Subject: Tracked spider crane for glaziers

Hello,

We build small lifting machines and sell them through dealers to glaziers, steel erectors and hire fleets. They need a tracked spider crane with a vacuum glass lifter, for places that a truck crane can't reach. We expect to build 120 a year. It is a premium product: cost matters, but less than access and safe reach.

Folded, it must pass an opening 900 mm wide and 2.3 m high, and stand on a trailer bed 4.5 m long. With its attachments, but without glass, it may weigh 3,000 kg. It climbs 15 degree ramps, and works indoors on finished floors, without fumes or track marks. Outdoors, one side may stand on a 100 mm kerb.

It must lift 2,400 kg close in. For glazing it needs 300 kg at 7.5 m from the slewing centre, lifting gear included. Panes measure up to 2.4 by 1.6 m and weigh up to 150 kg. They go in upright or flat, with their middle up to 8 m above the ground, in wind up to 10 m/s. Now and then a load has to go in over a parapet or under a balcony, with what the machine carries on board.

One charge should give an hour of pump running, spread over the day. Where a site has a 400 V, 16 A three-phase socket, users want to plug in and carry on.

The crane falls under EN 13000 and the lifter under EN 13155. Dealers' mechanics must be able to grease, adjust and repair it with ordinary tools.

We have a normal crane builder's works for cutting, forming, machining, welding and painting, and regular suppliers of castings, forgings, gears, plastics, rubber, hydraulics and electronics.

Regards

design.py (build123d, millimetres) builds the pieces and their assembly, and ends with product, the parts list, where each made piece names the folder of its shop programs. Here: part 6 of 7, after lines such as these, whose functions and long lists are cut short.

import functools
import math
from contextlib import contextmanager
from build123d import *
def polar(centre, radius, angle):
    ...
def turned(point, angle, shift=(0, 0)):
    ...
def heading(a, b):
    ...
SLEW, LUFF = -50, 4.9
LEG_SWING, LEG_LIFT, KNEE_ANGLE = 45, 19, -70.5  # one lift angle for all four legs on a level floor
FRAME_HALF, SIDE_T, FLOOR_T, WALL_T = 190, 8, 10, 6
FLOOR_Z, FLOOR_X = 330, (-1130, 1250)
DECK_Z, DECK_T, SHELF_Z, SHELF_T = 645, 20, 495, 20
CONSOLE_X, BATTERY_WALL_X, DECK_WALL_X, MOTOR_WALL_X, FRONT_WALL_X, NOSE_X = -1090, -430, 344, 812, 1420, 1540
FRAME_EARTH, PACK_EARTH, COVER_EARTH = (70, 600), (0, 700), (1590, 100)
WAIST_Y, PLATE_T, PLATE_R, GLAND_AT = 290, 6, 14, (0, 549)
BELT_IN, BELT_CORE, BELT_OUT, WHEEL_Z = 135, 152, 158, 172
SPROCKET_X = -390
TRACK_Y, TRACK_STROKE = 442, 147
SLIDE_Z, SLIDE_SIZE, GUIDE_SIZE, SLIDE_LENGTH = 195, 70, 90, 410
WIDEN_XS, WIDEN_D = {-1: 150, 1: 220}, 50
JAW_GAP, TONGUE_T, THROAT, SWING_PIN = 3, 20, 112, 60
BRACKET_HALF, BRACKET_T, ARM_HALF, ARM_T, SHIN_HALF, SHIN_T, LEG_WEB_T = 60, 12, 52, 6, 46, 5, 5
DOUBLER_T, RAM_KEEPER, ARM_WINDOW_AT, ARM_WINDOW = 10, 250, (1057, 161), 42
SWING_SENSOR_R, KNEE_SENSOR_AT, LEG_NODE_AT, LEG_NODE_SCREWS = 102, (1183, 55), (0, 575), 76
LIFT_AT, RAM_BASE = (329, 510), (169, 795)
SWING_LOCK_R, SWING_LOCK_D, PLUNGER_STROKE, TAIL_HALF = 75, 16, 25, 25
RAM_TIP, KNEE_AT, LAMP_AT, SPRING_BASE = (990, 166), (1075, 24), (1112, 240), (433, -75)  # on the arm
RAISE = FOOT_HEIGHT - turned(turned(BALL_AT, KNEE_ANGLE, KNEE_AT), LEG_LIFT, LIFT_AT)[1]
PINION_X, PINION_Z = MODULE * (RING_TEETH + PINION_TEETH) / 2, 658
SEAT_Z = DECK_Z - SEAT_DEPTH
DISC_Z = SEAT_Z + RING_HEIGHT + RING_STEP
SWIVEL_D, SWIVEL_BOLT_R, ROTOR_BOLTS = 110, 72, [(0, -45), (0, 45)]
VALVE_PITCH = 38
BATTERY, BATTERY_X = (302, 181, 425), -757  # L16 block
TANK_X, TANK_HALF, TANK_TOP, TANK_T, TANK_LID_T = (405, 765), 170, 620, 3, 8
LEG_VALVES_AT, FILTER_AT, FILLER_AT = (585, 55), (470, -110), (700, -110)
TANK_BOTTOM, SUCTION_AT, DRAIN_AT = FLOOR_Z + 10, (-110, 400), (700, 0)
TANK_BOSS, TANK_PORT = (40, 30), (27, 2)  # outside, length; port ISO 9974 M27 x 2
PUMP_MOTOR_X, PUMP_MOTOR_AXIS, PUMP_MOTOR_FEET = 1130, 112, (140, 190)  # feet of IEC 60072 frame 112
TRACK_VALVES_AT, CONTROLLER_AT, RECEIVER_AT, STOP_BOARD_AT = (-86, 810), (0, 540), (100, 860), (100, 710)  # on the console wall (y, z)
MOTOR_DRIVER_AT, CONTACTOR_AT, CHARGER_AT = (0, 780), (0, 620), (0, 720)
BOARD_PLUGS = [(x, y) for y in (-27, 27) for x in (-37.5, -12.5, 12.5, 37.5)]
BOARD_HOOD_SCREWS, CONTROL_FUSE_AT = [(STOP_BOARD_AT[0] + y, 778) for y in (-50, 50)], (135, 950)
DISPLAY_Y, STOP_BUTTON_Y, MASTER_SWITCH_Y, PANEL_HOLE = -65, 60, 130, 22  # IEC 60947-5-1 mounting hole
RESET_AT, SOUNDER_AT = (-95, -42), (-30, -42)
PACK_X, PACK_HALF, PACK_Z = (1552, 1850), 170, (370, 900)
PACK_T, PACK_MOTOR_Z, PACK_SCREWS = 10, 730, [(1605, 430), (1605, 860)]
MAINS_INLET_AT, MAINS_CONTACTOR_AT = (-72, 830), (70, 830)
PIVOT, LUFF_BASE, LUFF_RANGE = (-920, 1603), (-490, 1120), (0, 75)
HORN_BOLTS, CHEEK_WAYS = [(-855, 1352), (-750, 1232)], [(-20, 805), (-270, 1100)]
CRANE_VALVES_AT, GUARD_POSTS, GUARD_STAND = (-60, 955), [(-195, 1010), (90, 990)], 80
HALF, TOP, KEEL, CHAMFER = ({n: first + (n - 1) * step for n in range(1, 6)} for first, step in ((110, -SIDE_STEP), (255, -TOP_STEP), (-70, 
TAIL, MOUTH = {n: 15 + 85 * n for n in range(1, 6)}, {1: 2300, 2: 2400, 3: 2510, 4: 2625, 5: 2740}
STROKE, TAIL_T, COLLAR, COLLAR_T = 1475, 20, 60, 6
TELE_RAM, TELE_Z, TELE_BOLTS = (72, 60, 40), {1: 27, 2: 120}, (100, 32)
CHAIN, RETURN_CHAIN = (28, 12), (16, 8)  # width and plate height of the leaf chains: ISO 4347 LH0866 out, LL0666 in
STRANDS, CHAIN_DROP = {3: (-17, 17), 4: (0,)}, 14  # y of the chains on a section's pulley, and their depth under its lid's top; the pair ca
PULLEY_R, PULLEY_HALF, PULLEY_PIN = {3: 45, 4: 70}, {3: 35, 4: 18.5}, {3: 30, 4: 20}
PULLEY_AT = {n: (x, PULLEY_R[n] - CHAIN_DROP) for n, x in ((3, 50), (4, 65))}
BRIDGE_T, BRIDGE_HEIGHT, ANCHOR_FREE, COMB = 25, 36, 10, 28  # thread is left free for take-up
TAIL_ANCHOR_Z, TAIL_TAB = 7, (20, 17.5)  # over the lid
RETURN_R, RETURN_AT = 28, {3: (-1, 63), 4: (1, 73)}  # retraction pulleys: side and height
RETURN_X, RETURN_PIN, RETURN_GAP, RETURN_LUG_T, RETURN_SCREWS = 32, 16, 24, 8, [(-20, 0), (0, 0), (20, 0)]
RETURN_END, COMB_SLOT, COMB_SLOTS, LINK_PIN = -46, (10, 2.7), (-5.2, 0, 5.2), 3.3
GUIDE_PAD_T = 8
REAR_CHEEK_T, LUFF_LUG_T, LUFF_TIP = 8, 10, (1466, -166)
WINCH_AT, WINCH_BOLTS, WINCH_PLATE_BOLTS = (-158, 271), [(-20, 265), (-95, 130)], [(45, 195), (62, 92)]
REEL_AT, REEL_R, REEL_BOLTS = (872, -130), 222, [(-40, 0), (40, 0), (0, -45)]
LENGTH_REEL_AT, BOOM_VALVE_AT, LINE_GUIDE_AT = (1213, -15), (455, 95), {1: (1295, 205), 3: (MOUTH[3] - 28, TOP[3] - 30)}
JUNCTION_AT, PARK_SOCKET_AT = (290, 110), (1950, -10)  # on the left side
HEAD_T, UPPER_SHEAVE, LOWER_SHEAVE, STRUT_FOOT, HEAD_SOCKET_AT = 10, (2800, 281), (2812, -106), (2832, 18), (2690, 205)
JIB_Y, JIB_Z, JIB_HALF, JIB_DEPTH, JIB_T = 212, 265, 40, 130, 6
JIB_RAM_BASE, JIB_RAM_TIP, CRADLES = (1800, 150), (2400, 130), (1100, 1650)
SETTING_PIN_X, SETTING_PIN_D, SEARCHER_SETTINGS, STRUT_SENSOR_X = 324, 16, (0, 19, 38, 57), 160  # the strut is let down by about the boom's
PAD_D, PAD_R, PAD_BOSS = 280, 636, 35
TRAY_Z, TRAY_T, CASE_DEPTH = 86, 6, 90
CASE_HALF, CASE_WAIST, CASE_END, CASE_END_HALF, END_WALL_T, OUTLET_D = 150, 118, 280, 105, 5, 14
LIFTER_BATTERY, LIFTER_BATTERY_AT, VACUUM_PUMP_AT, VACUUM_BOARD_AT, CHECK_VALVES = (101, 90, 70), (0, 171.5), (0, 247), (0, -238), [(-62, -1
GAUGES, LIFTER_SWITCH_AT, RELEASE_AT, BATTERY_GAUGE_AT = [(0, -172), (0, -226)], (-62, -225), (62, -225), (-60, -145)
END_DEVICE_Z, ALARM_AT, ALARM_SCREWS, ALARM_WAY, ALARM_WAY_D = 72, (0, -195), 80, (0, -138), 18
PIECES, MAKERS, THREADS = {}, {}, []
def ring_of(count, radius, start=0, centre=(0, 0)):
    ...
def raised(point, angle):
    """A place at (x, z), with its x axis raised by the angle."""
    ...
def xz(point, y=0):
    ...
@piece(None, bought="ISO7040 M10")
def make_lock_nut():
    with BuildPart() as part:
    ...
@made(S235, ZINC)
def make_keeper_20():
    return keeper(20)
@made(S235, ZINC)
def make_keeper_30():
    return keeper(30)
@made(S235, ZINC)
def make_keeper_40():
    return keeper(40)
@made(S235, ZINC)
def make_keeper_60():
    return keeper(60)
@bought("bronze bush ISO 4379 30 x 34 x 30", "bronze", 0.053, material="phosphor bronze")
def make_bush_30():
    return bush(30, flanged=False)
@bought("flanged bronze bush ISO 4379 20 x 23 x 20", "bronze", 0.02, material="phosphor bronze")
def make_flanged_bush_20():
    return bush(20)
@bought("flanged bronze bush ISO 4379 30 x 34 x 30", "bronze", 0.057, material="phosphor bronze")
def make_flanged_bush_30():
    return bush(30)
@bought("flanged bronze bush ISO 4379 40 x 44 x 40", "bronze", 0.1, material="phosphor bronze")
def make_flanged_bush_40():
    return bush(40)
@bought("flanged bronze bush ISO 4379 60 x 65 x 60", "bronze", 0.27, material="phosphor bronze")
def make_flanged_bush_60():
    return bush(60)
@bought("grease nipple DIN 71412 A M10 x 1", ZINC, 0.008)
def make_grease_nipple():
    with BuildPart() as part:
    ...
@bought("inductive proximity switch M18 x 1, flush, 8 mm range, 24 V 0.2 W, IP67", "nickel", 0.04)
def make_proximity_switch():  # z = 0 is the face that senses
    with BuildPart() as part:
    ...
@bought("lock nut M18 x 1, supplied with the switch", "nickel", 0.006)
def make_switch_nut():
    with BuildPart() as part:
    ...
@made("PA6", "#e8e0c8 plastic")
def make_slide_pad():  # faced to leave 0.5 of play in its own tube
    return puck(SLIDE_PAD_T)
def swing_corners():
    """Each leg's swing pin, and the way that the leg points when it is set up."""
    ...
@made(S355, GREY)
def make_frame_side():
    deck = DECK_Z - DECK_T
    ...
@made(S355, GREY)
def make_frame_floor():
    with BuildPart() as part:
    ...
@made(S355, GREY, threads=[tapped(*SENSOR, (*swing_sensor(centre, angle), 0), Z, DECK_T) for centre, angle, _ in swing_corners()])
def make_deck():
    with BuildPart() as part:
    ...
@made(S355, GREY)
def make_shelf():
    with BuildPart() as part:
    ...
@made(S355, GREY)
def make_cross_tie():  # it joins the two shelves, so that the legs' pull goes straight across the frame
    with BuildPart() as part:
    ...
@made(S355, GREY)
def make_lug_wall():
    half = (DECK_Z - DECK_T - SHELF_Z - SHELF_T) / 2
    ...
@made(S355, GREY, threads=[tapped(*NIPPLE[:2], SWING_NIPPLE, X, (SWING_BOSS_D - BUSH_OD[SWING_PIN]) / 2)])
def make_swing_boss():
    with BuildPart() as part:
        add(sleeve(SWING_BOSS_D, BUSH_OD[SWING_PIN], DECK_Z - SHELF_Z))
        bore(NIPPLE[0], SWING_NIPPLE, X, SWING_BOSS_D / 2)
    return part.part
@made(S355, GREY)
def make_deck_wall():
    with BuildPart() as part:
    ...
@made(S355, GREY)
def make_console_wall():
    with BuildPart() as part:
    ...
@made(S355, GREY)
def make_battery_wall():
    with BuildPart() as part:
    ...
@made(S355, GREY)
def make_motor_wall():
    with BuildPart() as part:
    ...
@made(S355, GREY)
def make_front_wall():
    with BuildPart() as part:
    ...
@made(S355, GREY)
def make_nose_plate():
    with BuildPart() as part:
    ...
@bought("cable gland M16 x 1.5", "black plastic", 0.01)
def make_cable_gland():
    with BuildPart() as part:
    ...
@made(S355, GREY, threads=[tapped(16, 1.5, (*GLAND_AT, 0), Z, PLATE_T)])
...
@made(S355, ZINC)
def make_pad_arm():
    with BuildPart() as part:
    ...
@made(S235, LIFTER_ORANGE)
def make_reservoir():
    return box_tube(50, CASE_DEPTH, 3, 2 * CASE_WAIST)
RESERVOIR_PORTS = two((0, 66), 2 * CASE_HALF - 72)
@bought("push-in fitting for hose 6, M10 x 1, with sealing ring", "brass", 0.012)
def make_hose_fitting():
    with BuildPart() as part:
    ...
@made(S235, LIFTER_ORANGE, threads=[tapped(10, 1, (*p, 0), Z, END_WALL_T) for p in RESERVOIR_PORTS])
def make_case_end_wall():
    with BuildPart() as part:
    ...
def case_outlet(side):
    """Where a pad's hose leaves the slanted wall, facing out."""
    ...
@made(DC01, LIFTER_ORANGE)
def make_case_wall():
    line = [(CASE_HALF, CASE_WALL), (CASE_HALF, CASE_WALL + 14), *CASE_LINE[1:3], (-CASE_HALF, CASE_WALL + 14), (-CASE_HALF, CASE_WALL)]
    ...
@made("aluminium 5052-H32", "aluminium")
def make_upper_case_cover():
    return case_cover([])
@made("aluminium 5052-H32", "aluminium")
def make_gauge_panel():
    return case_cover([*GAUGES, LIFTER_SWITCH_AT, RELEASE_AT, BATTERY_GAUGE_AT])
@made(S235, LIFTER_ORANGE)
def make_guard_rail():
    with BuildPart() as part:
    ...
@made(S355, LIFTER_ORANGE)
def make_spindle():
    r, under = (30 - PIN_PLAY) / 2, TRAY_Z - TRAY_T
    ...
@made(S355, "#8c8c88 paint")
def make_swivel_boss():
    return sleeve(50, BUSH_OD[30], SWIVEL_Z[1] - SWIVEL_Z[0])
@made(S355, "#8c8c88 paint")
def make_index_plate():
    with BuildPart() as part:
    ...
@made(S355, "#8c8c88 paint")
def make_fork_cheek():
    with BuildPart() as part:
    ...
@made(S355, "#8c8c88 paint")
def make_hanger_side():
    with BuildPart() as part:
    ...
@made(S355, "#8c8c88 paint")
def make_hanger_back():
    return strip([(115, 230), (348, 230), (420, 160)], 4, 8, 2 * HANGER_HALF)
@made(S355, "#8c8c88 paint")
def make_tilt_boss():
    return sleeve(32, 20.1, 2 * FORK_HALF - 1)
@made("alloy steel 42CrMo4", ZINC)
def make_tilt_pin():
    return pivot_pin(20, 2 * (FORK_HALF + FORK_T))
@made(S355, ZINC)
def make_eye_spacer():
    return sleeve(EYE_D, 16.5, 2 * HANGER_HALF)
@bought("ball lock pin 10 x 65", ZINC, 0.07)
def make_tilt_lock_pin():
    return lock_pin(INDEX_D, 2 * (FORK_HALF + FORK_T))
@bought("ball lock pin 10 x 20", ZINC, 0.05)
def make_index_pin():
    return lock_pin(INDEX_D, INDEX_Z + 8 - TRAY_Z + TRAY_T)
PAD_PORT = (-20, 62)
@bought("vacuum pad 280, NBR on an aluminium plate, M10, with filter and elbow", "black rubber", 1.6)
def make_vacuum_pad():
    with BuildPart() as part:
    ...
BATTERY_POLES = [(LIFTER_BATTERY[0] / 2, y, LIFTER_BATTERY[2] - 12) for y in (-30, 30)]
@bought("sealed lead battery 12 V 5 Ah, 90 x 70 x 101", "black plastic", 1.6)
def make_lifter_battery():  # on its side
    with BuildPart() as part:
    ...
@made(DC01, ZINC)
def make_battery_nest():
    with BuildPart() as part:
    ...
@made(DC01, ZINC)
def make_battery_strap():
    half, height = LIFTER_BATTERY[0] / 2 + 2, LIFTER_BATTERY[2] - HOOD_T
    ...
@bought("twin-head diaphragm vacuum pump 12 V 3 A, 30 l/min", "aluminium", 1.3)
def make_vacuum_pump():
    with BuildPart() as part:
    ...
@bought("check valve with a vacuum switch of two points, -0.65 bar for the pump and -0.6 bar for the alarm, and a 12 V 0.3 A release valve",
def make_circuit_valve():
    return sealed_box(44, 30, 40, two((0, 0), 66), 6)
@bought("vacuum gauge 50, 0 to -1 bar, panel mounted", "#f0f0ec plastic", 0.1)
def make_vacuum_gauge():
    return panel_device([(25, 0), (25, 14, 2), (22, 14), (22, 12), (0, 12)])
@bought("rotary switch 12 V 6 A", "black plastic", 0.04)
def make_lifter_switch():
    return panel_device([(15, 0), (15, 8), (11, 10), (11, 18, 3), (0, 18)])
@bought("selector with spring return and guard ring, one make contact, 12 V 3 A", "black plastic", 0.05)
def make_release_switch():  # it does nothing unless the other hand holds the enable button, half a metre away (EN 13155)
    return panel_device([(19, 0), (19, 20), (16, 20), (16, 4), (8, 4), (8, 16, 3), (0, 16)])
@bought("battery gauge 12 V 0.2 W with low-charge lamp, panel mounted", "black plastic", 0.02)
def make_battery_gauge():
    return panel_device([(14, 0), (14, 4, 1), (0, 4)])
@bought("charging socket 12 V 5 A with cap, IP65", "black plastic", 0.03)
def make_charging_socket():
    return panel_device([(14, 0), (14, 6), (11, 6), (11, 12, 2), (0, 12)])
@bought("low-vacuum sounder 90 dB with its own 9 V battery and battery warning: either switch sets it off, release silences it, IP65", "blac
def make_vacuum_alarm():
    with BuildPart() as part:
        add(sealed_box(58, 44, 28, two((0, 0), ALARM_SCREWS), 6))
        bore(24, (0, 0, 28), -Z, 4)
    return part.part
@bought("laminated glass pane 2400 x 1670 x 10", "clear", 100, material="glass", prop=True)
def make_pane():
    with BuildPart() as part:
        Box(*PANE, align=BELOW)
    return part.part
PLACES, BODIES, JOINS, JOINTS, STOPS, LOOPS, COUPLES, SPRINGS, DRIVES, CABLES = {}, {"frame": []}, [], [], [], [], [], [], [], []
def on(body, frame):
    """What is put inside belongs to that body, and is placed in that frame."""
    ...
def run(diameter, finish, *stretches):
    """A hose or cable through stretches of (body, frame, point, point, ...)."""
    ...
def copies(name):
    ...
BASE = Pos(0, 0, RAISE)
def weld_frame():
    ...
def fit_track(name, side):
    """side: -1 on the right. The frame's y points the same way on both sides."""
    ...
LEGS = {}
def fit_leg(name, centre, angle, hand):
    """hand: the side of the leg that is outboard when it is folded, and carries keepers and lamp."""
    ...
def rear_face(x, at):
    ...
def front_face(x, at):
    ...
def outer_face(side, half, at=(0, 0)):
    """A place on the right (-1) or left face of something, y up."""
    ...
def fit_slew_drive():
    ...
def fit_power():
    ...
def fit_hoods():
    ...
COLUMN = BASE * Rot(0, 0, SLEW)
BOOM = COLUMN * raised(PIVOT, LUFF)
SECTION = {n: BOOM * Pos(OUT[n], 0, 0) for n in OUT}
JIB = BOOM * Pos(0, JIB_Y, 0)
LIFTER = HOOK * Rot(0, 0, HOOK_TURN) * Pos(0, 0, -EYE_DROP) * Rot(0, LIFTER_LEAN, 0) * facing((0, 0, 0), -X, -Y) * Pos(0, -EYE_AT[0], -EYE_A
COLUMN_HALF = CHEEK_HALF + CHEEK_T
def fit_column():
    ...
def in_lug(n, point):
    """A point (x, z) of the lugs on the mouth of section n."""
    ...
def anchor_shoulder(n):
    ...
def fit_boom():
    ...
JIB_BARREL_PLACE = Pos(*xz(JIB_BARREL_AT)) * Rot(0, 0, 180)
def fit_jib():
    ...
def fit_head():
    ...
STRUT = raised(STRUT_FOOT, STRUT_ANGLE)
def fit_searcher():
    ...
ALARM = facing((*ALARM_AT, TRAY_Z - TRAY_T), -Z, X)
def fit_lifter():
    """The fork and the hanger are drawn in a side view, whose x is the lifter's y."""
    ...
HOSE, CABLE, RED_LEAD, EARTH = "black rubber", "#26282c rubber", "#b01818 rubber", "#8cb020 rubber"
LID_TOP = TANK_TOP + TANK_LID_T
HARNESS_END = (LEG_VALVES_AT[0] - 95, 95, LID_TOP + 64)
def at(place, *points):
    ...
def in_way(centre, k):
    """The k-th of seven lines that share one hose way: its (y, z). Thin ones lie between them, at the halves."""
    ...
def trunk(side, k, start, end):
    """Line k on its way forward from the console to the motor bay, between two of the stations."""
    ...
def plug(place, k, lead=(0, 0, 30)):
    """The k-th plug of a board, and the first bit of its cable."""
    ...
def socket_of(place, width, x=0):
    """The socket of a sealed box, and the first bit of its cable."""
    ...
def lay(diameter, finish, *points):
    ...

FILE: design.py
def wire_base():
    top = FLOOR_Z + BATTERY[2] + 18
    pole = lambda k, side: (BATTERY_X + (-261, -41, 41, 261)[k], side * 136, top)
    over = lambda p, rise=45: (*p[:2], p[2] + rise)
    for a, b in ((pole(2, -1), pole(1, -1)), (pole(0, -1), pole(0, 1)), (pole(1, 1), pole(2, 1))):
        lay(12, CABLE, a, over(tuple((Vector(a) + Vector(b)) / 2), 40), b)
    board, controller, receiver = (rear_face(CONSOLE_X, p) for p in (STOP_BOARD_AT, CONTROLLER_AT, RECEIVER_AT))
    driver, contactor, charger = front_face(MOTOR_WALL_X + WALL_T, MOTOR_DRIVER_AT), front_face(MOTOR_WALL_X + WALL_T, CONTACTOR_AT), rear_face(FRONT_WALL_X, CHARGER_AT)
    under_dash = lambda y, dy=0, depth=26: at(DASH, (dy - y, 0, -depth), (dy - y, 0, -depth - 30))
    fused = tuple(Vector(pole(3, 1)) + Vector(-45, 0, 4))
    lay(12, RED_LEAD, fused, over(fused, 22), (-620, 150, 815), (-950, 145, 850), *trunk(1, 6, 0, 1), (-1130, 80, 960), *under_dash(MASTER_SWITCH_Y, 5)[::-1])
    lay(12, RED_LEAD, *under_dash(MASTER_SWITCH_Y, -5), (-1125, 75, 985), *trunk(1, 1, 0, 15), (880, 125, 660), (885, 90, 560), (845, 20, 525), *socket_of(contactor, 70, 8)[::-1])
    lay(12, CABLE, pole(3, -1), over(pole(3, -1), 25), (-505, -20, 812), (-475, 70, 812), *trunk(1, 4, 3, 15), (862, 90, 672), *socket_of(driver, 130, 8)[::-1])
    lay(12, RED_LEAD, *socket_of(contactor, 70, -8), (838, -62, 545), (850, -80, 620), (845, -50, 672), *socket_of(driver, 130, -8)[::-1])
    for y, finish in ((-20, RED_LEAD), (20, CABLE)):
        lay(12, finish, (MOTOR_WALL_X + 74, y, 770), (960, y, 755), (1110, y, 660), (PUMP_MOTOR_X + 15, y, FLOOR_Z + PUMP_MOTOR_AXIS + 113))
    lay(10, CABLE, *socket_of(charger, 170, 8), (1330, 70, 585), (1000, 80, 600), (MOTOR_WALL_X + 84, 15, CONTACTOR_AT[1]))
    lay(10, CABLE, *socket_of(charger, 170), (1320, -60, 580), (1000, -70, 600), (900, -20, 685), *socket_of(driver, 130, 8)[::-1])
    fuse, inlet, mains = rear_face(CONSOLE_X, CONTROL_FUSE_AT) * Rot(0, 0, 180), rear_face(PACK_X[0], MAINS_INLET_AT), rear_face(PACK_X[0], MAINS_CONTACTOR_AT)

    def drip(k, dy=0):
        """From a plug of the stop board, down and out under its hood."""
        x, y = BOARD_PLUGS[k]
        out = 9 * (y > 0)
        return [*plug(board, k, (0, -6, 22 + out)), *at(board, *[(x + out + dy, v, w + out) for v, w in ((-48, 42), (-64 - out, 60), (-40, 82))])]

    lay(6, RED_LEAD, *at(DASH, (-MASTER_SWITCH_Y, 8, -26), (-MASTER_SWITCH_Y, 8, -45)), *socket_of(fuse, 36, -8)[::-1])
    lay(6, RED_LEAD, *socket_of(fuse, 36, 8), (-1140, 165, 1000), (-1165, 160, 900), *drip(0)[::-1])
    lay(6, CABLE, *drip(0, -8), (-1170, 130, 780), (-1155, 50, 890), *trunk(1, 4.5, 0, 3), (-520, 0, 835), over(pole(3, -1), 35), pole(3, -1))
    lay(5, CABLE, *drip(1)[:3], (-1150, 95, 620), (-1160, 40, 520), (-1140, 15, 440), *socket_of(controller, 140, -8)[::-1])
    lay(6, CABLE, *drip(2), (-1185, 70, 760), (-1180, 60, 950), *under_dash(STOP_BUTTON_Y)[::-1])
    lay(6, CABLE, *drip(3)[:3], *at(controller, (-70, 90, 32), (-70, 70, 30)))
    lay(6, CABLE, *drip(4), (-1185, 90, 730), (-1150, 15, 780), (-1126, TRACK_VALVES_AT[0] + 71, 800))
    lay(5, CABLE, *drip(5), (-1178, 95, 780), (-1150, 40, 900), *trunk(1, 0, 0, 15), (870, 120, 670), (925, 55, 640), (MOTOR_WALL_X + 84, 20, CONTACTOR_AT[1] + 20))
    lay(5, CABLE, *drip(6), (-1172, 70, 780), (-1145, 30, 915), *trunk(1, 1.5, 0, 15), (900, 125, 690), (1000, 110, 630), (1330, 40, 570), (FRONT_WALL_X + 2, 22, 562), (1475, 50, 620), (1510, 70, 690), *socket_of(mains, 120)[::-1])
    lay(6, CABLE, *drip(7), (-1172, 70, 750), (-1140, 85, 772), *socket_of(receiver, 100, 8)[::-1])
    lay(5, CABLE, *at(DASH, (*RESET_AT, -26), (*RESET_AT, -56)), (-1195, 50, 900), (-1195, 22, 700), *at(controller, (-22, 95, 40), (-22, 70, 30)))
    lay(5, CABLE, *at(DASH, (*SOUNDER_AT, -26), (*SOUNDER_AT, -56)), (-1195, 10, 900), (-1195, -2, 700), *at(controller, (26, 95, 44), (26, 70, 34)))
    harness = [*at(controller, (0, 70, 20), (0, 100, 24)), (-1125, 10, 720), (-1122, 22, 880)]
    lay(10, CABLE, *harness, *trunk(1, 5, 0, 8), (-130, 85, 548), (-85, 42, 505), (-45, 20, 405), (0, 0, SEAT_Z - 200))
    lay(10, CABLE, *[(x, y - 14, z) for x, y, z in harness], *trunk(1, 3, 0, 13), (500, 80, 735), HARNESS_END)
    lay(5, CABLE, (LEG_VALVES_AT[0] + 95, 95, LID_TOP + 64), (700, 95, 730), *trunk(1, 2, 14, 15), (850, 80, 690), *socket_of(driver, 130)[::-1])
    lay(5, CABLE, *at(controller, (40, 70, 20), (40, 95, 30)), (-1195, -20, 760), (-1190, -40, 940), *under_dash(DISPLAY_Y, 0, 20)[::-1])
    lay(5, CABLE, *at(controller, (-45, 70, 20), (-45, 90, 40)), (-1168, 45, 660), (-1166, 55, 755), (-1135, 95, 775), *socket_of(receiver, 100, -8)[::-1])
    lay(5, CABLE, *at(controller, (80, 70, 20), (80, 100, 25)), (-1126, TRACK_VALVES_AT[0], 710))
    lay(5, CABLE, (0, -WAIST_Y - PLATE_T - 16, 563), (0, -WAIST_Y - 18, 554), *[xz(GLAND_AT, y - WAIST_Y) for y in (-6, 8, 20, 30)], (120, -225, 555), (158, -186, 555), (110, -120, 545), (56, -48, 505), (28, -25, 415), (8, -8, SEAT_Z - 200))
    lay(10, CABLE, *socket_of(inlet, 120, -10), (1522, 0, 715), *socket_of(mains, 120, 10)[::-1])
    lay(10, CABLE, *socket_of(mains, 120, -10), (1495, 45, 680), (1490, -10, 600), (1535, -10, 572), (1570, -12, 570), (1610, -70, 565), (1720, -105, 610), (1815, -55, 700), (1815, -10, 745), (PACK_X[0] + PACK_T + PUMP_MOTOR_AXIS + 113, 0, 745))
    lay(8, CABLE, *socket_of(inlet, 120, 10), (1485, -60, 690), (1470, 0, 610), (FRONT_WALL_X + 2, 5, 572), *socket_of(charger, 170, -8)[::-1])
    earth = socket_of(inlet, 120)
    lay(4, EARTH, *earth, (1530, -30, 700), (PACK_X[0] - 4, *PACK_EARTH))
    lay(4, EARTH, *earth, (1480, -20, 690), (1450, 70, 620), (FRONT_WALL_X + WALL_T + 4, *FRAME_EARTH))
    lay(4, EARTH, *earth, (1505, -30, 680), (1505, 12, 600), *[(x, 10, 574) for x in (1535, 1568)], (1590, 90, 570), (1595, 130, 480), (*COVER_EARTH, PACK_LINE[0][1] + 10))


def pipe_base():
    pump_x, pump_z = PUMP_MOTOR_X + PUMP_FACE - 55, FLOOR_Z + PUMP_MOTOR_AXIS
    bank = lambda k, y: (LEG_VALVES_AT[0] + (k - 2.5) * VALVE_PITCH, LEG_VALVES_AT[1] + y, LID_TOP + 72)
    tracks = rear_face(CONSOLE_X, TRACK_VALVES_AT)
    lay(34, HOSE, (TANK_X[1] + TANK_BOSS[1] + 40, *SUCTION_AT), (905, -112, 415), (pump_x, -54, pump_z))
    lay(14, HOSE, bank(5, -22), (672, 20, 745), (635, -25, 748), (572, -64, 700), *[(*polar(FILTER_AT, r, 40), LID_TOP + z) for r, z in ((72, 36), (48, 32))])  # the dump section's way to the tank
    lay(16, HOSE, (pump_x, 54, pump_z), (pump_x, 130, pump_z + 40), (935, 120, 570), (925, -60, 660), (880, -125, 690), *trunk(-1, 0, 14, 15), (770, -70, 690), (755, 30, 670), (LEG_VALVES_AT[0] + 128, 55, LID_TOP + 40))
    mains_x, mains_z = PACK_X[0] + PACK_T + PUMP_MOTOR_AXIS, PACK_MOTOR_Z + PUMP_FACE - 55
    for side, size, end in ((-1, 20, (905, -125, 418)), (1, 16, (pump_x, 135, pump_z + 55))):  # to tees in the suction and pressure hoses
        lay(size, HOSE, (mains_x, side * 54, mains_z), (mains_x - 15, side * 110, mains_z), (1612, side * 65, 540), (1572, side * 17, 538), (FRONT_WALL_X + 2, side * 16, 538), (1330, side * 90, 535), (1100, side * 140, 510), end)
    lay(14, HOSE, (LEG_VALVES_AT[0] - 128, 45, LID_TOP + 40), (420, 10, 680), (415, -70, 700), *trunk(-1, 1, 0, 11)[::-1], (-1118, -95, 962), (-1140, -55, 945), (-1140, -5, 880), *at(tracks, (-71, 20, 40)))
    lay(14, HOSE, *at(tracks, (71, 20, 40)), (-1135, -175, 880), (-1135, -150, 945), (-1112, -124, 964), *trunk(-1, 2, 0, 12), (425, -100, 720), (440, -40, 690), (FILTER_AT[0], FILTER_AT[1] + 48, LID_TOP + 32))
    for k, port, turn in ((0, 0, 0), (6, 1, 1)):  # feed and return of the column
        lay(14, HOSE, *at(tracks, (0, 44 * port - 22, 72), (0, 44 * port - 10, 150)), (-1190, -100 + 20 * port, 950), *trunk(-1, k, 0, 8), (-120, -80 + 30 * turn, 555), (-SWIVEL_D / 2, -12 + 24 * turn, 560))
    for side, lines in ((-1, (3, 4)), (1, (2, 5))):
        for port, k in enumerate(lines):
            start = at(tracks, (-side * VALVE_PITCH, 44 * port - 22, 72), (-side * VALVE_PITCH - 14, 44 * port - 10, 145))
            y = side * (100 + 20 * port)
            run(12, HOSE, ("frame", BASE, *start, (-1180, 10 if side > 0 else -130, 945), *trunk(side, k, 0, 7), (-290, y, 555), (-250, y, SHELF_Z), (-250, y, FLOOR_Z - 3), (-320, y + side * 20, 235)),
                ("right track" if side < 0 else "left track", BASE, (SPROCKET_X + 10, side * 250, 165 + 30 * port), (SPROCKET_X, side * (TRACK_Y - 96), WHEEL_Z - 15 + 30 * port)))
    for x in (-15, 15):
        lay(10, HOSE, *[(*polar((0, 0), r, x - 68), z) for r, z in ((SWIVEL_D / 2, 595), (88, 570), (74, 505))], (90 + x, -100, 450), (PINION_X + x - 40, -115, 435), (PINION_X + x, -62, DECK_Z - DECK_T - 192))
    for side, x in WIDEN_XS.items():
        for port in (-1, 1):
            y = side * 30 + port * 9
            lay(8, HOSE, bank(4, port * 22), over_bank(bank(4, port * 22)), (450, 100, 775), *trunk(1, 0, 9, 12)[::-1], (328 + 5 * port, 92, 552), (327 + 5 * port, 66 + 5 * side, 505), (315, y / 2 + 55, 380), (PINION_X, y, FLOOR_Z - 6), (x, side * (65 + 95 * port), SLIDE_Z + WIDEN_D / 2))
    for number, (name, (bracket, arm, hand)) in enumerate(LEGS.items()):
        end, side = (math.copysign(1, v) for v in tuple(bracket.position)[:2])
        barrel = bracket * raised(RAM_BASE, heading(RAM_BASE, turned(RAM_TIP, LEG_LIFT, LIFT_AT)))
        on_bracket = lambda *points: (name + " bracket", bracket, *points)
        node = lambda x: socket_of(front_face(THROAT + 10 + BRACKET_T, LEG_NODE_AT), 60, hand * x)
        for k, size in enumerate((10, 10, 6)):
            dx, dz = polar((0, 0), 12, 120 * k)
            way = [*[(x, side * 125 + dx, 590 + dz) for x in ((280,) if end > 0 else (280, 230, -60, -100))], (end * 170 + dx, side * 186, 565 + dz), (end * 140 + dx, side * 290, 570 + dz), (end * 125 + dx, side * 385, 590 + dz)]
            start = bank(number, 44 * k - 22) if k < 2 else HARNESS_END
            feed = [start, over_bank(start), (450, side * 110, 775), *trunk(side, k + 1 + 3 * (end < 0), 9, 12)[::-1]]
            loop = on_bracket((60, hand * (115 + dx), 665 + dz), (180, hand * (110 + dx), 700 + dz))  # tied in, to pass a doorway
            if k < 2:
                run(size, HOSE, ("frame", BASE, *feed, *way), loop, (name + " cylinder barrel", barrel, (95, hand * 60, -85 + 20 * k), (150, hand * (18 - 30 * k), -72)))
            else:
                inward = on_bracket((245, hand * 70, 685), (245, hand * 25, 610), (205, hand * 14, 525), *node(12)[::-1])
                run(size, CABLE, ("frame", BASE, *feed, *way), loop, inward)
                sensor = (bracket * Pos(-SWING_SENSOR_R, 0, DECK_Z - 32 - RAISE)).position
                run(4, CABLE, ("frame", BASE, tuple(sensor), (sensor.X - end * 8, sensor.Y + side * 8, 592), *[(x, y, z + 8) for x, y, z in way[-2:]]), loop, inward)
        run(4, CABLE, on_bracket(*node(-12), (195, -hand * 25, 535), (185, -hand * 35, 660), (130, -hand * 42, 696), (-10, -hand * 42, 698), (-SWING_LOCK_R, -hand * 14, 696)))
        run(4, CABLE, on_bracket(*node(0), (205, 0, 530), (235, 0, 620)), (name + " cylinder barrel", barrel, (170, 0, -120), (195, 0, -84)))
        for s, last in ((hand, [(1060, hand * 40, 238), xz(LAMP_AT, hand * ARM_HALF)]),
                        (-hand, [(1022, -hand * 45, 202), xz(ARM_WINDOW_AT, -hand * ARM_HALF), (1095, -hand * 85, 135), (1170, -hand * 106, 68), xz(KNEE_SENSOR_AT, -hand * (ARM_HALF + 33))])):
            run(5, CABLE, on_bracket(*node(6 * s * hand), (210, s * 32, 530), (262, s * 40, 600)), (name + " arm", arm, (120, s * 42, 105), *[(x, s * 40, 93) for x in (300, 380, 780, 850)], (950, s * 44, 215), *last))


def over_bank(port):
    return port[0] - 25, port[1], port[2] + 70


def pipe_boom():
    valves = outer_face(-1, COLUMN_HALF) * Pos(*CRANE_VALVES_AT)
    port = lambda k, y: at(valves, ((k - 2) * VALVE_PITCH, y, 72))
    for k, (x, y) in enumerate(ring_of(5, 17)):  # feed, return, slew and the CAN lead, from the rotary joint
        run(10, HOSE, ("column", COLUMN, (x, y, DISC_Z), (x, y - 8, 770), (x - 20, -COLUMN_HALF + 6, 800 + y), (x + 30, -200, 815 + y), (95 + x, -190, 900), *at(valves, (109, 16 * k - 32, 36))))
    luff = COLUMN * raised(LUFF_BASE, heading(LUFF_BASE, turned(LUFF_TIP, LUFF, PIVOT)))
    inside = lambda k: [*at(valves, (-109, 30 - 10 * k, 20 + 4 * k)), (-250, -190, 1000 + 8 * k), *[xz(in_way(CHEEK_WAYS[1], k), y) for y in (-COLUMN_HALF - 18, 16 - COLUMN_HALF)]]
    for k in (0, 1, 2):  # luff cylinder and its pressure transducers; their bight between the cheeks draws out as the boom rises
        x, z = in_way(CHEEK_WAYS[1], k)
        y = (-74, -86, -73)[k]
        bight = [(x + 50, y, z), (-140 - 8 * k, y, 1150), (-150 - 8 * k, y - 12, 1215), (-260, y - 24, 1250 + 10 * k)]
        run(10 if k < 2 else 6, HOSE, ("column", COLUMN, *inside(k), *bight), ("luff cylinder barrel", luff, (180 + 20 * k, -82, 74), (160 + 20 * k, -35, 82)))
    valve = outer_face(-1, HALF[1] + REAR_CHEEK_T, BOOM_VALVE_AT)
    winch = outer_face(-1, 0, WINCH_AT)
    for k in (3, 4, 5, 6):
        d = 13 * (k - 4.5)
        loop = ("column", COLUMN, *inside(k), (-400, -100, 1215 + d), (-540, -112, 1290 + d), (-660, -160, 1330 + d), (-800 + d, -172, 1480), (-835 + d, -172, 1590))
        if k < 5:
            run(12, HOSE, loop, ("section 1", BOOM, (200, -160, 95 + d), (330, -150, 205 - d), *at(valve, (32 * (k - 3) - 16, 112 + 10 * (k - 3), 24), (32 * (k - 3) - 16, 72, 24))))
        else:
            run(12, HOSE, loop, ("section 1", BOOM, (40, -190, 110 + d), (-150, -260, 140 + d), (-370, -215, 160 + 2 * d), *at(winch, (-225, 35 * (k - 6), WINCH_HALF + 90), (-175, 35 * (k - 6), WINCH_HALF + 90))))
    for k in (0, 1, 2):  # to the first telescope cylinder's rod: out for each cylinder, and in for both
        y = 11 * (k - 1)
        run(10, HOSE, ("section 1", BOOM, *at(valve, (-32, 40 - 20 * k, 24)), (360, -146, 190 - 14 * k), (220, -120, 290), (70, -40 + y, 285), (38, y, 190), (36, y, 80), (TAIL[1] - TAIL_T - 19, y / 2, TELE_Z[1] + 6)))
    for side in (-1, 1):  # on from its barrel to the second one's rod
        x = TAIL[2] - TAIL_T
        run(10, HOSE, ("section 2", SECTION[2], (x - TELE_FLANGE, side * 28, TELE_Z[1] + 22), (x - 42, side * 26, 80), (x - 42, side * 12, 110), (x - 19, side * 5, TELE_Z[2])))
    left = HALF[1] + REAR_CHEEK_T
    junction = lambda x: socket_of(outer_face(1, left, JUNCTION_AT), 70, x)
    park, jib_valve = outer_face(1, HALF[1] + LUFF_LUG_T, PARK_SOCKET_AT), Pos(0, JIB_Y, 0) * JIB_BARREL_PLACE * Pos(*JIB_VALVE_AT)
    under_keel = lambda x, slant=0: [(x - slant, 132, -60), (x - slant / 2, 70, -86), (x + slant / 2, -70, -86), (x + slant, -132, -60)]  # from left to right
    hub = lambda angle: xz(polar(REEL_AT, 60, angle), -HALF[1] - 20)
    for k in (0, 1):  # the jib's pair: to the reel for the head's socket, and from tees on its hub to the socket where the jib is parked
        d = 9 * k
        run(8, HOSE, ("column", COLUMN, *inside(1.5 + k), (-400, -85, 1225 + d), (-540, -100, 1318 + d), (-660, -172, 1360 + d), (-790 + d, -186, 1500), (-820 + d, -186, 1570)),
            ("section 1", BOOM, (200, -160, -5 - d), (420, -128, -22 - d), (600, -122, -12 - d), (760, -130, -84 - d), hub(170 + 14 * k)))
        run(8, HOSE, ("section 1", BOOM, hub(198 + 14 * k), (750, -128, -128 - d), *under_keel(690 + 2 * d)[2::-1], (780, 124, 10 + d), (1250, 126, 10 + d), (1800, 136, 5 + d), *at(park, (50, 10 * k - 5, 20), (28, 10 * k - 5, 20))))
        run(8, HOSE, ("section 1", BOOM, *at(jib_valve, (24 * k - 12, 28, 14), (24 * k - 12, 58, 8)), (2130 - 40 * k, 148, 300), (2090 - 150 * k, 148, 175)),
            ("jib cylinder barrel", JIB * raised(JIB_RAM_BASE, heading(JIB_RAM_BASE, JIB_RAM_TIP)), (280 - 180 * k, -35, 0)))
    run(14, CABLE, ("section 1", BOOM, *at(park, (0, 59, 22), (0, 120, 24)), (1945, 146, 250), (2040, 148, 390), *at(jib_valve, (50, 62, 18), (8, 50, 31), (0, 28, 32))))  # at work it goes to the head's socket
    run(8, CABLE, ("column", COLUMN, *at(valves, (-109, -38, 50)), (-260, -195, 1020), (-440, -200, 1180), (-700, -190, 1330), (-850, -190, 1560)), ("section 1", BOOM, (180, -150, 10), *under_keel(240, -15)[::-1], *junction(12)[::-1]))
    run(5, CABLE, ("section 1", BOOM, *junction(-12), (375, 138, 15), *socket_of(outer_face(1, left, BOOM_VALVE_AT), 50)[::-1]))
    run(5, CABLE, ("section 1", BOOM, *junction(-4), *under_keel(370, 40), (450, -150, -5), *at(valve, (0, -55, 40))))
    run(5, CABLE, ("section 1", BOOM, *junction(8), *under_keel(270), (230, -165, 30), (100, -200, 70), (-170, -215, 150), *at(winch, (-60, -50, WINCH_HALF + 90))))
    run(8, CABLE, ("section 1", BOOM, *junction(2), *under_keel(320, 25), (420, -128, -10), (600, -122, 0), (760, -128, -70), hub(156)))
    run(5, CABLE, ("section 1", BOOM, *junction(-8), (360, 134, -5), (700, 122, -5), (1250, 126, -5), (1800, 134, -40), (1920, 138, -90), *socket_of(park, 70)[::-1]))
    run(5, CABLE, ("section 1", BOOM, hub(24), (1010, -128, -50), xz((LENGTH_REEL_AT[0] - 130, LENGTH_REEL_AT[1]), -HALF[1] - 24)))
    run(5, CABLE, ("searcher", SECTION[5], *socket_of(STRUT * Pos(STRUT_SENSOR_X, 0, 20), 50)), ("section 5", SECTION[5], (2840, -88, 110), (2730, -86, 108), *socket_of(outer_face(-1, HALF[5] + HEAD_T, HEAD_SOCKET_AT), 70)[::-1]))
    guide = lambda n: xz(LINE_GUIDE_AT[n], -HALF[n] - GUIDE_PAD_T - 30)
    run(14, CABLE, ("section 1", BOOM, xz(polar(REEL_AT, 198, 125), -183), (1000, -165, 150), guide(1), (MOUTH[1] - 40, -148, 222)), ("section 3", SECTION[3], guide(3)),
        ("section 5", SECTION[5], (2560, -90, 200), xz((HEAD_SOCKET_AT[0] - 28, HEAD_SOCKET_AT[1]), -HALF[5] - HEAD_T - 22)))
    run(2, "steel", ("section 1", BOOM, xz((LENGTH_REEL_AT[0] + 20, LENGTH_REEL_AT[1] + 83), -178)), ("section 5", SECTION[5], (2633, -HALF[5] - HEAD_T, 85)))
    for n in STRANDS:  # leaf chains: those over the pulley on section n draw section n + 1 out, and one draws it in
        (x, z), centre = anchor_shoulder(n - 1), in_lug(n, PULLEY_AT[n])
        way = [(centre[0] - 50, z), (centre[0] - 30, z), *[polar(centre, PULLEY_R[n], a) for a in range(90, -91, -30)], *[(centre[0] - back, TOP[n] - CHAIN_DROP) for back in (30, 80, 350)]]
        for y in STRANDS[n]:
            run(CHAIN[1], "blackened steel", (f"section {n - 1}", SECTION[n - 1], (x + COMB, y, z)), (f"section {n}", SECTION[n], *[xz(p, y) for p in way]),
                (f"section {n + 1}", SECTION[n + 1], (TAIL[n + 1] + COMB, y, TOP[n + 1] + TAIL_ANCHOR_Z)))
        (outer, middle, inner), z, x = return_runs(n), RETURN_AT[n][1], TAIL[n] - TAIL_T - RETURN_X
        run(RETURN_CHAIN[1], "blackened steel", (f"section {n - 1}", SECTION[n - 1], (return_anchor(n - 1)[0] + RETURN_END, outer, z)),
            (f"section {n}", SECTION[n], *[(x + dx, outer, z) for dx in (60, 15)], *[(*polar((x, middle), RETURN_R, RETURN_AT[n][0] * a), z) for a in range(90, 271, 45)], *[(x + dx, inner, z) for dx in (15, 60)]),
            (f"section {n + 1}", SECTION[n + 1], (TAIL[n + 1] - TAIL_T - LOCK_GAP - RETURN_COMB, inner, z)))


def flows():
    """The vessels that the shop welds: the oil tank from filter to hose tail, and each vacuum reservoir from fitting to fitting."""
    ways = [("oil", 0, 18, at(BASE, (*FILTER_AT, LID_TOP - 160), (TANK_X[1] + TANK_BOSS[1] + 35, *SUCTION_AT)))]
    ways += [("air", 0.6, 3, at(LIFTER, *[(x, end * (CASE_WALL - 1), TRAY_Z + z) for end in (-1, 1)])) for x, z in RESERVOIR_PORTS]  # the 0.6 bar is from outside
    return [{"of": medium, "bar": bar, "in": [round(v, 1) for v in start], "out": [round(v, 1) for v in end], "open": {}, "bore": clear} for medium, bar, clear, (start, end) in ways]


def pipe_lifter():
    lay = lambda diameter, finish, *points: run(diameter, finish, ("pad frame", LIFTER, *points))
    board, low = Pos(*VACUUM_BOARD_AT, TRAY_Z), TRAY_Z + 22
    down = lambda x, dx=0, dz=0: [(x + dx, CASE_WALL, low + dz), *[(math.copysign(94, x), y, low + dz + dx * math.copysign(0.6, x)) for y in (60, 0, -60)], (x + dx, -CASE_WALL, low + dz)]  # clear of the fork's turn
    port = lambda side, end: [(side * RESERVOIR_PORTS[1][0], end * (CASE_WALL + y), TRAY_Z + RESERVOIR_PORTS[1][1]) for y in (4, 16, 26)]
    under = lambda p: [(*p, CASE_TOP - 24), (*p, CASE_TOP - 38)]
    end_device = lambda end: [(0, end * (CASE_END - y), TRAY_Z + END_DEVICE_Z) for y in (26, 36)]
    for k, (finish, pole) in enumerate(zip((RED_LEAD, CABLE), BATTERY_POLES)):
        x, y, z = Vector(pole) + (6, LIFTER_BATTERY_AT[1], TRAY_Z)
        lay(4, finish, (x, y, z), (x + 16, y, z - 3), (84 + 5 * k, 138 + 25 * k, 124), *down(82, 5 * k, 5), (97, -180, 135), (40, -255 - 5 * k, 132), (-20, -262, 126), *plug(board, 0, (3 * k, 0, 14))[::-1])
    lay(4, CABLE, *plug(board, 1, (0, 0, 15)), (-35, -245, 128), *under(LIFTER_SWITCH_AT)[::-1])
    lay(4, CABLE, *plug(board, 1, (0, 4, 15)), (-16, -248, 140), *end_device(-1)[::-1])
    lay(4, CABLE, *plug(board, 2, (0, 0, 15)), (-30, -205, 132), (-95, -180, 135), *down(-82, -5, 5)[::-1], (-84, 170, 130), (-66, 222, 162), (-25, 240, 160), *end_device(1)[::-1])
    lay(4, CABLE, *plug(board, 3, (0, 0, 15)), (50, -245, 122), *under(RELEASE_AT)[::-1])
    lay(4, CABLE, *plug(board, 5, (0, 0, 15)), (20, -190, 132), (70, -142, 132), *down(82, -5, 5)[::-1], (104, 165, 125), (84, 225, 130), (56, VACUUM_PUMP_AT[1], 125))
    lay(4, CABLE, *plug(board, 6, (0, 0, 15)), (-20, -185, 126), (-35, -150, 130), *under(BATTERY_GAUGE_AT)[::-1])
    for k, (x, y) in enumerate(CHECK_VALVES):
        side, colour = 2 * k - 1, ("#2870c8 plastic", "#d83020 plastic")[k]
        lay(4, CABLE, *plug(board, 4 + 3 * k, (0, 0, 12)), (x - side * 10, y - 40, low), (x - side * 8, y - 27, TRAY_Z + 16))
        lay(4, CABLE, (x - side * 22, y + 8, TRAY_Z + 18), (side * 14, -146, TRAY_Z + 20), (side * 3, ALARM_WAY[1], TRAY_Z - 3), *socket_of(ALARM, 44, side * 5)[::-1])
        lay(6, colour, (side * 43, VACUUM_PUMP_AT[1] - 26, 110), (side * 68, 216, 108), (side * 100, 185, 106), *down(side * 82, 0, -6), (x + side * 10, y + 15, low - 6))
        lay(6, colour, (x + side * 12, y, TRAY_Z + 40), (x + side * 25, y + 10, TRAY_Z + 62), *port(side, -1)[::-1])
        lay(4, colour, (x - side * 22, y, TRAY_Z + 30), (side * 20, (y + GAUGES[k][1]) / 2, TRAY_Z + 38), *under(GAUGES[k])[::-1])
        for end in (-1, 1):  # each circuit holds two pads that lie crosswise: the lower one on its own side, and over the pump to the upper one on the other
            way = side * -end
            diagonal, flank = Rot(0, 0, heading((0, 0), (way, end))), -way * end
            outlet = at(Rot(0, 0, 90 - 90 * end) * Pos(0, 0, TRAY_Z) * case_outlet(way * end), *[(0, 0, z) for z in (-16, -4, 4, 18)])
            over_pump = [(side * 98, 195, 156), *[(s * 48, 226 + 10 * k, 159 + 6 * k) for s in (side, way)], (way * 84, 216, 138)]
            start = [(x + side * 22, y, TRAY_Z + 24)] if end < 0 else [*port(side, 1), *over_pump]
            coil = [(385 + 4 * j, *polar((PAD_PORT[1], ARM_Z + 3), 19, 90 * j + 90)) for j in range(41)]  # beside the arm, under the hanger's turn
            outside = [(305, 5, 116), (350, PAD_PORT[1], 108), *coil, (590, PAD_PORT[1], 72), (PAD_R + PAD_PORT[0], PAD_PORT[1], 46)]
            lay(6, colour, *start, *outlet, *at(diagonal, *[(r, flank * v, z) for r, v, z in outside]))


def build_crane():
    with on("frame", BASE):
        weld_frame()
        fit_slew_drive()
        fit_power()
        fit_hoods()
        fit_track("right track", -1)
        fit_track("left track", 1)
        for name, corner in zip(("front right", "rear right", "rear left", "front left"), swing_corners()):
            fit_leg(name, *corner)
    with on("column", COLUMN):
        fit_column()
        fit_boom()
    with on("section 1", JIB):
        fit_jib()
    with on("section 5", SECTION[5]):
        fit_head()
        fit_searcher()
        fit_lifter()
    wire_base()
    pipe_base()
    pipe_boom()
    pipe_lifter()


if __name__ == "__main__":
    build_crane()
    assembly = Compound(children=[
        *copies("Frame floor"),  # Frame floor
        *copies("Frame side"),  # Frame side
        *copies("Deck wall"),  # Deck wall
        *copies("Console wall"),  # Console wall
        *copies("Battery wall"),  # Battery wall
        *copies("Motor wall"),  # Motor wall
        *copies("Upper stay"),  # Upper stay
        *copies("Lower stay"),  # Lower stay
        *copies("Battery stop"),  # Battery stop
        *copies("Front wall"),  # Front wall
        *copies("Nose plate"),  # Nose plate
        *copies("Bumper"),  # Bumper
        *copies("Tube plug"),  # Tube plug
        *copies("Guide tube"),  # Guide tube
        *copies("Cross tie"),  # Cross tie
        *copies("Deck"),  # Deck
        *copies("Shelf"),  # Shelf
        *copies("Swing boss"),  # Swing boss
        *copies("Lug wall"),  # Lug wall
        *copies("Block plate"),  # Block plate
        *copies("Waist plate"),  # Waist plate
        *copies("Cable gland"),  # Cable gland
        *copies("Hose bush 80x12"),  # Hose bush 80x12
        *copies("Hose bush 80x6"),  # Hose bush 80x6
        *copies("Hose bush 50x8"),  # Hose bush 50x8
        *copies("Flanged bush 60"),  # Flanged bush 60
        *copies("Grease nipple"),  # Grease nipple
        *copies("Proximity switch"),  # Proximity switch
        *copies("Switch nut"),  # Switch nut
        *copies("Slew gearmotor"),  # Slew gearmotor
        *copies("Slew shaft"),  # Slew shaft
        *copies("Bolt M12x40"),  # Bolt M12x40
        *copies("Rotary joint body"),  # Rotary joint body
        *copies("Rotary joint rotor"),  # Rotary joint rotor
        *copies("Bolt M8x25"),  # Bolt M8x25
        *copies("Inner slewing ring"),  # Inner slewing ring
        *copies("Geared slewing ring"),  # Geared slewing ring
        *copies("Bolt M12x80"),  # Bolt M12x80
        *copies("Slew pinion"),  # Slew pinion
        *copies("End washer"),  # End washer
        *copies("Bolt M12x25"),  # Bolt M12x25
        *copies("Pinion guard"),  # Pinion guard
        *copies("Bolt M6x12"),  # Bolt M6x12
        *copies("Battery"),  # Battery
        *copies("Battery clamp"),  # Battery clamp
        *copies("Clamp rod"),  # Clamp rod
        *copies("Nut M8"),  # Nut M8
        *copies("Battery fuse"),  # Battery fuse
        *copies("Tank shell"),  # Tank shell
        *copies("Tank rear end"),  # Tank rear end
        *copies("Tank front end"),  # Tank front end
        *copies("Suction boss"),  # Suction boss
        *copies("Tank lid"),  # Tank lid
        *copies("Bolt M8x12"),  # Bolt M8x12
        *copies("Drain plug"),  # Drain plug
        *copies("Hose tail"),  # Hose tail
        *copies("Leg valves"),  # Leg valves
        *copies("Cap screw M8x16"),  # Cap screw M8x16
        *copies("Return filter"),  # Return filter
        *copies("Filler cap"),  # Filler cap
        *copies("Pump motor"),  # Pump motor
        *copies("Gear pump"),  # Gear pump
        *copies("Cap screw M8x30"),  # Cap screw M8x30
        *copies("Cap screw M10x20"),  # Cap screw M10x20
        *copies("Motor controller"),  # Motor controller
        *copies("Cap screw M6x10"),  # Cap screw M6x10
        *copies("Contactor"),  # Contactor
        *copies("Charger"),  # Charger
        *copies("Track valves"),  # Track valves
        *copies("Cap screw M8x25"),  # Cap screw M8x25
        *copies("Controller"),  # Controller
        *copies("Radio receiver"),  # Radio receiver
        *copies("Spacer M3x10"),  # Spacer M3x10
        *copies("Stop board"),  # Stop board
        *copies("Cap screw M3x6"),  # Cap screw M3x6
        *copies("Board hood"),  # Board hood
        *copies("Button screw M6x8"),  # Button screw M6x8
        *copies("Control fuse"),  # Control fuse
        *copies("Dash"),  # Dash
        *copies("Display"),  # Display
        *copies("Cap screw M6x12"),  # Cap screw M6x12
        *copies("Stop button"),  # Stop button
        *copies("Panel nut"),  # Panel nut
        *copies("Push button"),  # Push button
        *copies("Sounder"),  # Sounder
        *copies("Master switch"),  # Master switch
        *copies("Bolt M6x10"),  # Bolt M6x10
        *copies("Pack back"),  # Pack back
        *copies("Hose bush 80x10"),  # Hose bush 80x10
        *copies("Mains motor"),  # Mains motor
        *copies("Mains inlet"),  # Mains inlet
        *copies("Mains contactor"),  # Mains contactor
        *copies("Bolt M10x25"),  # Bolt M10x25
        *copies("Battery panel"),  # Battery panel
        *copies("Button screw M6x10"),  # Button screw M6x10
        *copies("Rear hood"),  # Rear hood
        *copies("Right hood side"),  # Right hood side
        *copies("Cover washer"),  # Cover washer
        *copies("Button screw M6x16"),  # Button screw M6x16
        *copies("Left hood side"),  # Left hood side
        *copies("Valve hood"),  # Valve hood
        *copies("Clinch nut"),  # Clinch nut
        *copies("Hood lid"),  # Hood lid
        *copies("Button screw M5x8"),  # Button screw M5x8
        *copies("Motor hood"),  # Motor hood
        *copies("Hood end"),  # Hood end
        *copies("Pack wrap"),  # Pack wrap
        *copies("Pack side"),  # Pack side
        *copies("Nut M6"),  # Nut M6
        *copies("Inclinometer"),  # Inclinometer
        *copies("Spacer M6x67"),  # Spacer M6x67
        *copies("Waist cover"),  # Waist cover
        *copies("Hook block"),  # Hook block
        *copies("Button screw M6x12"),  # Button screw M6x12
        *copies("Widening barrel"),  # Widening barrel
        *copies("Widening rod"),  # Widening rod
        *copies("Track inner plate"),  # Track inner plate
        *copies("Slide arm"),  # Slide arm
        *copies("Slide arm pad"),  # Slide arm pad
        *copies("Slide pad"),  # Slide pad
        *copies("Track roof"),  # Track roof
        *copies("Jack wall"),  # Jack wall
        *copies("Track outer plate"),  # Track outer plate
        *copies("Track motor"),  # Track motor
        *copies("Track hub"),  # Track hub
        *copies("Sprocket"),  # Sprocket
        *copies("Cap screw M10x35"),  # Cap screw M10x35
        *copies("Cap screw M10x25"),  # Cap screw M10x25
        *copies("Track tensioner"),  # Track tensioner
        *copies("Nut M16"),  # Nut M16
        *copies("Tension valve"),  # Tension valve
        *copies("Idler wheel"),  # Idler wheel
        *copies("Idler hub"),  # Idler hub
        *copies("Wheel outer ring"),  # Wheel outer ring
        *copies("Wheel inner ring"),  # Wheel inner ring
        *copies("Wheel axle"),  # Wheel axle
        *copies("Axle spacer"),  # Axle spacer
        *copies("Yoke back"),  # Yoke back
        *copies("Yoke jaw"),  # Yoke jaw
        *copies("Track roller"),  # Track roller
        *copies("Bolt M12x30"),  # Bolt M12x30
        *copies("Track belt"),  # Track belt
        *copies("Cap screw M12x30"),  # Cap screw M12x30
        *copies("Track cover"),  # Track cover
        *copies("Lower tongue"),  # Lower tongue
        *copies("Bracket web"),  # Bracket web
        *copies("Upper tongue"),  # Upper tongue
        *copies("Bracket side"),  # Bracket side
        *copies("Leg node"),  # Leg node
        *copies("Swing pin"),  # Swing pin

        *copies("Keeper 60"),  # Keeper 60
        *copies("Bolt M10x20"),  # Bolt M10x20
        *copies("Plunger body"),  # Plunger body
        *copies("Plunger pin"),  # Plunger pin
        *copies("Cap screw M12x20"),  # Cap screw M12x20
        *copies("Arm belly"),  # Arm belly
        *copies("Spring lug"),  # Spring lug
        *copies("Arm side"),  # Arm side
        *copies("Ram doubler"),  # Ram doubler
        *copies("Knee doubler"),  # Knee doubler
        *copies("Arm back"),  # Arm back
        *copies("Knee stop"),  # Knee stop
        *copies("Knee cap"),  # Knee cap
        *copies("Arm boss"),  # Arm boss
        *copies("Bush 30"),  # Bush 30
        *copies("Leg lamp"),  # Leg lamp
        *copies("Bracket pin"),  # Bracket pin
        *copies("Keeper 30"),  # Keeper 30
        *copies("Leg barrel"),  # Leg barrel
        *copies("Leg rod"),  # Leg rod
        *copies("Rod guard"),  # Rod guard
        *copies("Shin belly"),  # Shin belly
        *copies("Shin side"),  # Shin side
        *copies("Shin rib"),  # Shin rib
        *copies("Shin back"),  # Shin back
        *copies("Shin sole"),  # Shin sole
        *copies("Lock boss"),  # Lock boss
        *copies("Knee boss"),  # Knee boss
        *copies("Ball stud"),  # Ball stud
        *copies("Foot"),  # Foot
        *copies("Foot ring"),  # Foot ring
        *copies("Knee pin"),  # Knee pin
        *copies("Knee lock pin"),  # Knee lock pin
        *copies("Gas spring"),  # Gas spring
        *copies("Shoulder screw"),  # Shoulder screw
        *copies("Column disc"),  # Column disc
        *copies("Column front"),  # Column front
        *copies("Column back"),  # Column back
        *copies("Column cheek"),  # Column cheek
        *copies("Column neck"),  # Column neck
        *copies("Cap screw M12x45"),  # Cap screw M12x45
        *copies("Bolt M8x40"),  # Bolt M8x40
        *copies("Disc plug"),  # Disc plug
        *copies("Crane valves"),  # Crane valves
        *copies("Cap screw M8x20"),  # Cap screw M8x20
        *copies("Spacer M6x80"),  # Spacer M6x80
        *copies("Valve guard"),  # Valve guard
        *copies("Ballast horn"),  # Ballast horn
        *copies("Spacer M6x37"),  # Spacer M6x37
        *copies("Right column cover"),  # Right column cover
        *copies("Left column cover"),  # Left column cover
        *copies("Luff barrel"),  # Luff barrel
        *copies("Luff rod"),  # Luff rod
        *copies("Column pin"),  # Column pin
        *copies("Keeper 40"),  # Keeper 40
        *copies("Bolt M8x16"),  # Bolt M8x16
        *copies("Trough 1"),  # Trough 1
        *copies("Lid 1"),  # Lid 1
        *copies("Tail plate 1"),  # Tail plate 1
        *copies("Collar 1"),  # Collar 1
        *copies("Guide pad"),  # Guide pad
        *copies("Boom cheek"),  # Boom cheek
        *copies("Boom boss"),  # Boom boss
        *copies("Luff lug"),  # Luff lug
        *copies("Luff lug belly"),  # Luff lug belly
        *copies("Reel bracket"),  # Reel bracket
        *copies("Jib cradle"),  # Jib cradle
        *copies("Flanged bush 40"),  # Flanged bush 40
        *copies("Trough 2"),  # Trough 2
        *copies("Lid 2"),  # Lid 2
        *copies("Tail plate 2"),  # Tail plate 2
        *copies("Collar 2"),  # Collar 2
        *copies("Anchor lug"),  # Anchor lug
        *copies("Lid doubler 2"),  # Lid doubler 2
        *copies("Lid strap"),  # Lid strap
        *copies("Anchor bridge"),  # Anchor bridge
        *copies("Twin anchor bridge"),  # Twin anchor bridge
        *copies("Pad seat"),  # Pad seat
        *copies("Pad shim"),  # Pad shim
        *copies("Top pad"),  # Top pad
        *copies("Sunk screw"),  # Sunk screw
        *copies("Keel pad"),  # Keel pad
        *copies("Trough 3"),  # Trough 3
        *copies("Lid 3"),  # Lid 3
        *copies("Tail plate 3"),  # Tail plate 3
        *copies("Boom stop"),  # Boom stop
        *copies("Collar 3"),  # Collar 3
        *copies("Pulley lug"),  # Pulley lug
        *copies("Front pulley lug"),  # Front pulley lug
        *copies("Lid doubler 3"),  # Lid doubler 3
        *copies("Return lug"),  # Return lug
        *copies("Trough 4"),  # Trough 4
        *copies("Lid 4"),  # Lid 4
        *copies("Tail plate 4"),  # Tail plate 4
        *copies("Collar 4"),  # Collar 4
        *copies("Lid doubler 4"),  # Lid doubler 4
        *copies("Tail anchor"),  # Tail anchor
        *copies("Nut M12"),  # Nut M12
        *copies("Chain anchor"),  # Chain anchor
        *copies("Nut M10"),  # Nut M10
        *copies("Trough 5"),  # Trough 5
        *copies("Lid 5"),  # Lid 5
        *copies("Tail plate 5"),  # Tail plate 5
        *copies("Head plate"),  # Head plate
        *copies("Mouth pad 4"),  # Mouth pad 4
        *copies("Pad screw"),  # Pad screw
        *copies("Pad nut"),  # Pad nut
        *copies("Chain pulley"),  # Chain pulley
        *copies("Twin chain pulley"),  # Twin chain pulley
        *copies("Flanged bush 20"),  # Flanged bush 20
        *copies("Pulley pin"),  # Pulley pin
        *copies("Twin pulley pin"),  # Twin pulley pin
        *copies("Keeper 20"),  # Keeper 20
        *copies("Return pulley"),  # Return pulley
        *copies("Pulley screw"),  # Pulley screw
        *copies("Return block"),  # Return block
        *copies("Button screw M8x12"),  # Button screw M8x12
        *copies("Mouth pad 3"),  # Mouth pad 3
        *copies("Tension anchor"),  # Tension anchor
        *copies("Line guide"),  # Line guide
        *copies("Telescope barrel"),  # Telescope barrel
        *copies("Telescope rod"),  # Telescope rod
        *copies("Cap screw M10x30"),  # Cap screw M10x30
        *copies("Mouth pad 2"),  # Mouth pad 2
        *copies("Nut M20"),  # Nut M20
        *copies("Mouth pad 1"),  # Mouth pad 1
        *copies("Winch frame"),  # Winch frame
        *copies("Winch drum"),  # Winch drum
        *copies("Winch plate"),  # Winch plate
        *copies("Bolt M12x20"),  # Bolt M12x20
        *copies("Reel hub"),  # Reel hub
        *copies("Reel drum"),  # Reel drum
        *copies("Bolt M8x20"),  # Bolt M8x20
        *copies("Length reel"),  # Length reel
        *copies("Cap screw M6x16"),  # Cap screw M6x16
        *copies("Boom valve"),  # Boom valve
        *copies("Junction box"),  # Junction box
        *copies("Head socket"),  # Head socket
        *copies("Luff pin"),  # Luff pin
        *copies("Jib tube"),  # Jib tube
        *copies("Knuckle plate"),  # Knuckle plate
        *copies("Jib ram lug"),  # Jib ram lug
        *copies("Jib pad"),  # Jib pad
        *copies("Barrel saddle"),  # Barrel saddle
        *copies("Knuckle boss"),  # Knuckle boss
        *copies("Jib slide"),  # Jib slide
        *copies("Jib head plate"),  # Jib head plate
        *copies("Sheave"),  # Sheave
        *copies("Sheave outer ring"),  # Sheave outer ring
        *copies("Sheave inner ring"),  # Sheave inner ring
        *copies("Bearing cover"),  # Bearing cover
        *copies("Button screw M5x12"),  # Button screw M5x12
        *copies("Jib spacer"),  # Jib spacer
        *copies("Jib sheave pin"),  # Jib sheave pin
        *copies("Jib rope guard"),  # Jib rope guard
        *copies("Jib mouth pad"),  # Jib mouth pad
        *copies("Jib barrel"),  # Jib barrel
        *copies("Jib rod"),  # Jib rod
        *copies("Jib rod pin"),  # Jib rod pin
        *copies("Jib barrel pin"),  # Jib barrel pin
        *copies("Jib valve"),  # Jib valve
        *copies("Cap screw M6x20"),  # Cap screw M6x20
        *copies("Adapter web"),  # Adapter web
        *copies("Adapter plate"),  # Adapter plate
        *copies("Knuckle pin"),  # Knuckle pin
        *copies("Upper head pin"),  # Upper head pin
        *copies("Jib luff barrel"),  # Jib luff barrel
        *copies("Jib luff rod"),  # Jib luff rod
        *copies("Adapter pin"),  # Adapter pin
        *copies("Sheave spacer"),  # Sheave spacer
        *copies("Head pin"),  # Head pin
        *copies("Head spacer"),  # Head spacer
        *copies("Rope guard"),  # Rope guard
        *copies("Button screw M6x20"),  # Button screw M6x20
        *copies("Dead end pin"),  # Dead end pin
        *copies("Searcher strut"),  # Searcher strut
        *copies("Strut foot"),  # Strut foot
        *copies("Strut boss"),  # Strut boss
        *copies("Searcher nose"),  # Searcher nose
        *copies("Tie boss"),  # Tie boss
        *copies("Tie bridge"),  # Tie bridge
        *copies("Searcher tie"),  # Searcher tie
        *copies("Searcher handle"),  # Searcher handle
        *copies("Link bridge"),  # Link bridge
        *copies("Tie link"),  # Tie link
        *copies("Tie pin"),  # Tie pin
        *copies("Setting pin"),  # Setting pin
        *copies("Hook swivel"),  # Hook swivel
        *copies("Hook"),  # Hook
        *copies("Hook pin"),  # Hook pin
        *copies("Eye spacer"),  # Eye spacer
        *copies("Lifter tray"),  # Lifter tray
        *copies("Spindle"),  # Spindle
        *copies("Arm socket"),  # Arm socket
        *copies("Reservoir"),  # Reservoir
        *copies("Case end wall"),  # Case end wall
        *copies("Case wall"),  # Case wall
        *copies("Hose fitting"),  # Hose fitting
        *copies("Hose bush 14x2"),  # Hose bush 14x2
        *copies("Guard rail"),  # Guard rail
        *copies("Pad arm"),  # Pad arm
        *copies("Bolt M10x65"),  # Bolt M10x65
        *copies("Lock nut"),  # Lock nut
        *copies("Vacuum pad"),  # Vacuum pad
        *copies("Bolt M10x55"),  # Bolt M10x55
        *copies("Battery nest"),  # Battery nest
        *copies("Lifter battery"),  # Lifter battery
        *copies("Battery strap"),  # Battery strap
        *copies("Vacuum pump"),  # Vacuum pump
        *copies("Circuit valve"),  # Circuit valve
        *copies("Vacuum board"),  # Vacuum board
        *copies("Charging socket"),  # Charging socket
        *copies("Hose bush 18x6"),  # Hose bush 18x6
        *copies("Vacuum alarm"),  # Vacuum alarm
        *copies("Spacer M6x90"),  # Spacer M6x90
        *copies("Upper case cover"),  # Upper case cover
        *copies("Gauge panel"),  # Gauge panel
        *copies("Vacuum gauge"),  # Vacuum gauge
        *copies("Lifter switch"),  # Lifter switch
        *copies("Release switch"),  # Release switch
        *copies("Battery gauge"),  # Battery gauge
        *copies("Swivel boss"),  # Swivel boss
        *copies("Index plate"),  # Index plate
        *copies("Fork cheek"),  # Fork cheek
        *copies("Flanged bush 30"),  # Flanged bush 30
        *copies("Index pin"),  # Index pin
        *copies("Hanger back"),  # Hanger back
        *copies("Hanger side"),  # Hanger side
        *copies("Tilt boss"),  # Tilt boss
        *copies("Bolt M10x80"),  # Bolt M10x80
        *copies("Tilt lock pin"),  # Tilt lock pin
        *copies("Tilt pin"),  # Tilt pin
        *copies("Bolt M16x70"),  # Bolt M16x70
        *copies("Pane"),  # Pane
    ])
    product = {
        "name": "Tracked spider crane with vacuum glass lifter",
        "yearly": 120,

        "pieces": {name: PIECES[name] for name in PLACES},
        "bodies": BODIES, "joins": JOINS, "joints": JOINTS, "stops": STOPS, "loops": LOOPS, "couples": COUPLES, "springs": SPRINGS, "drives": DRIVES,
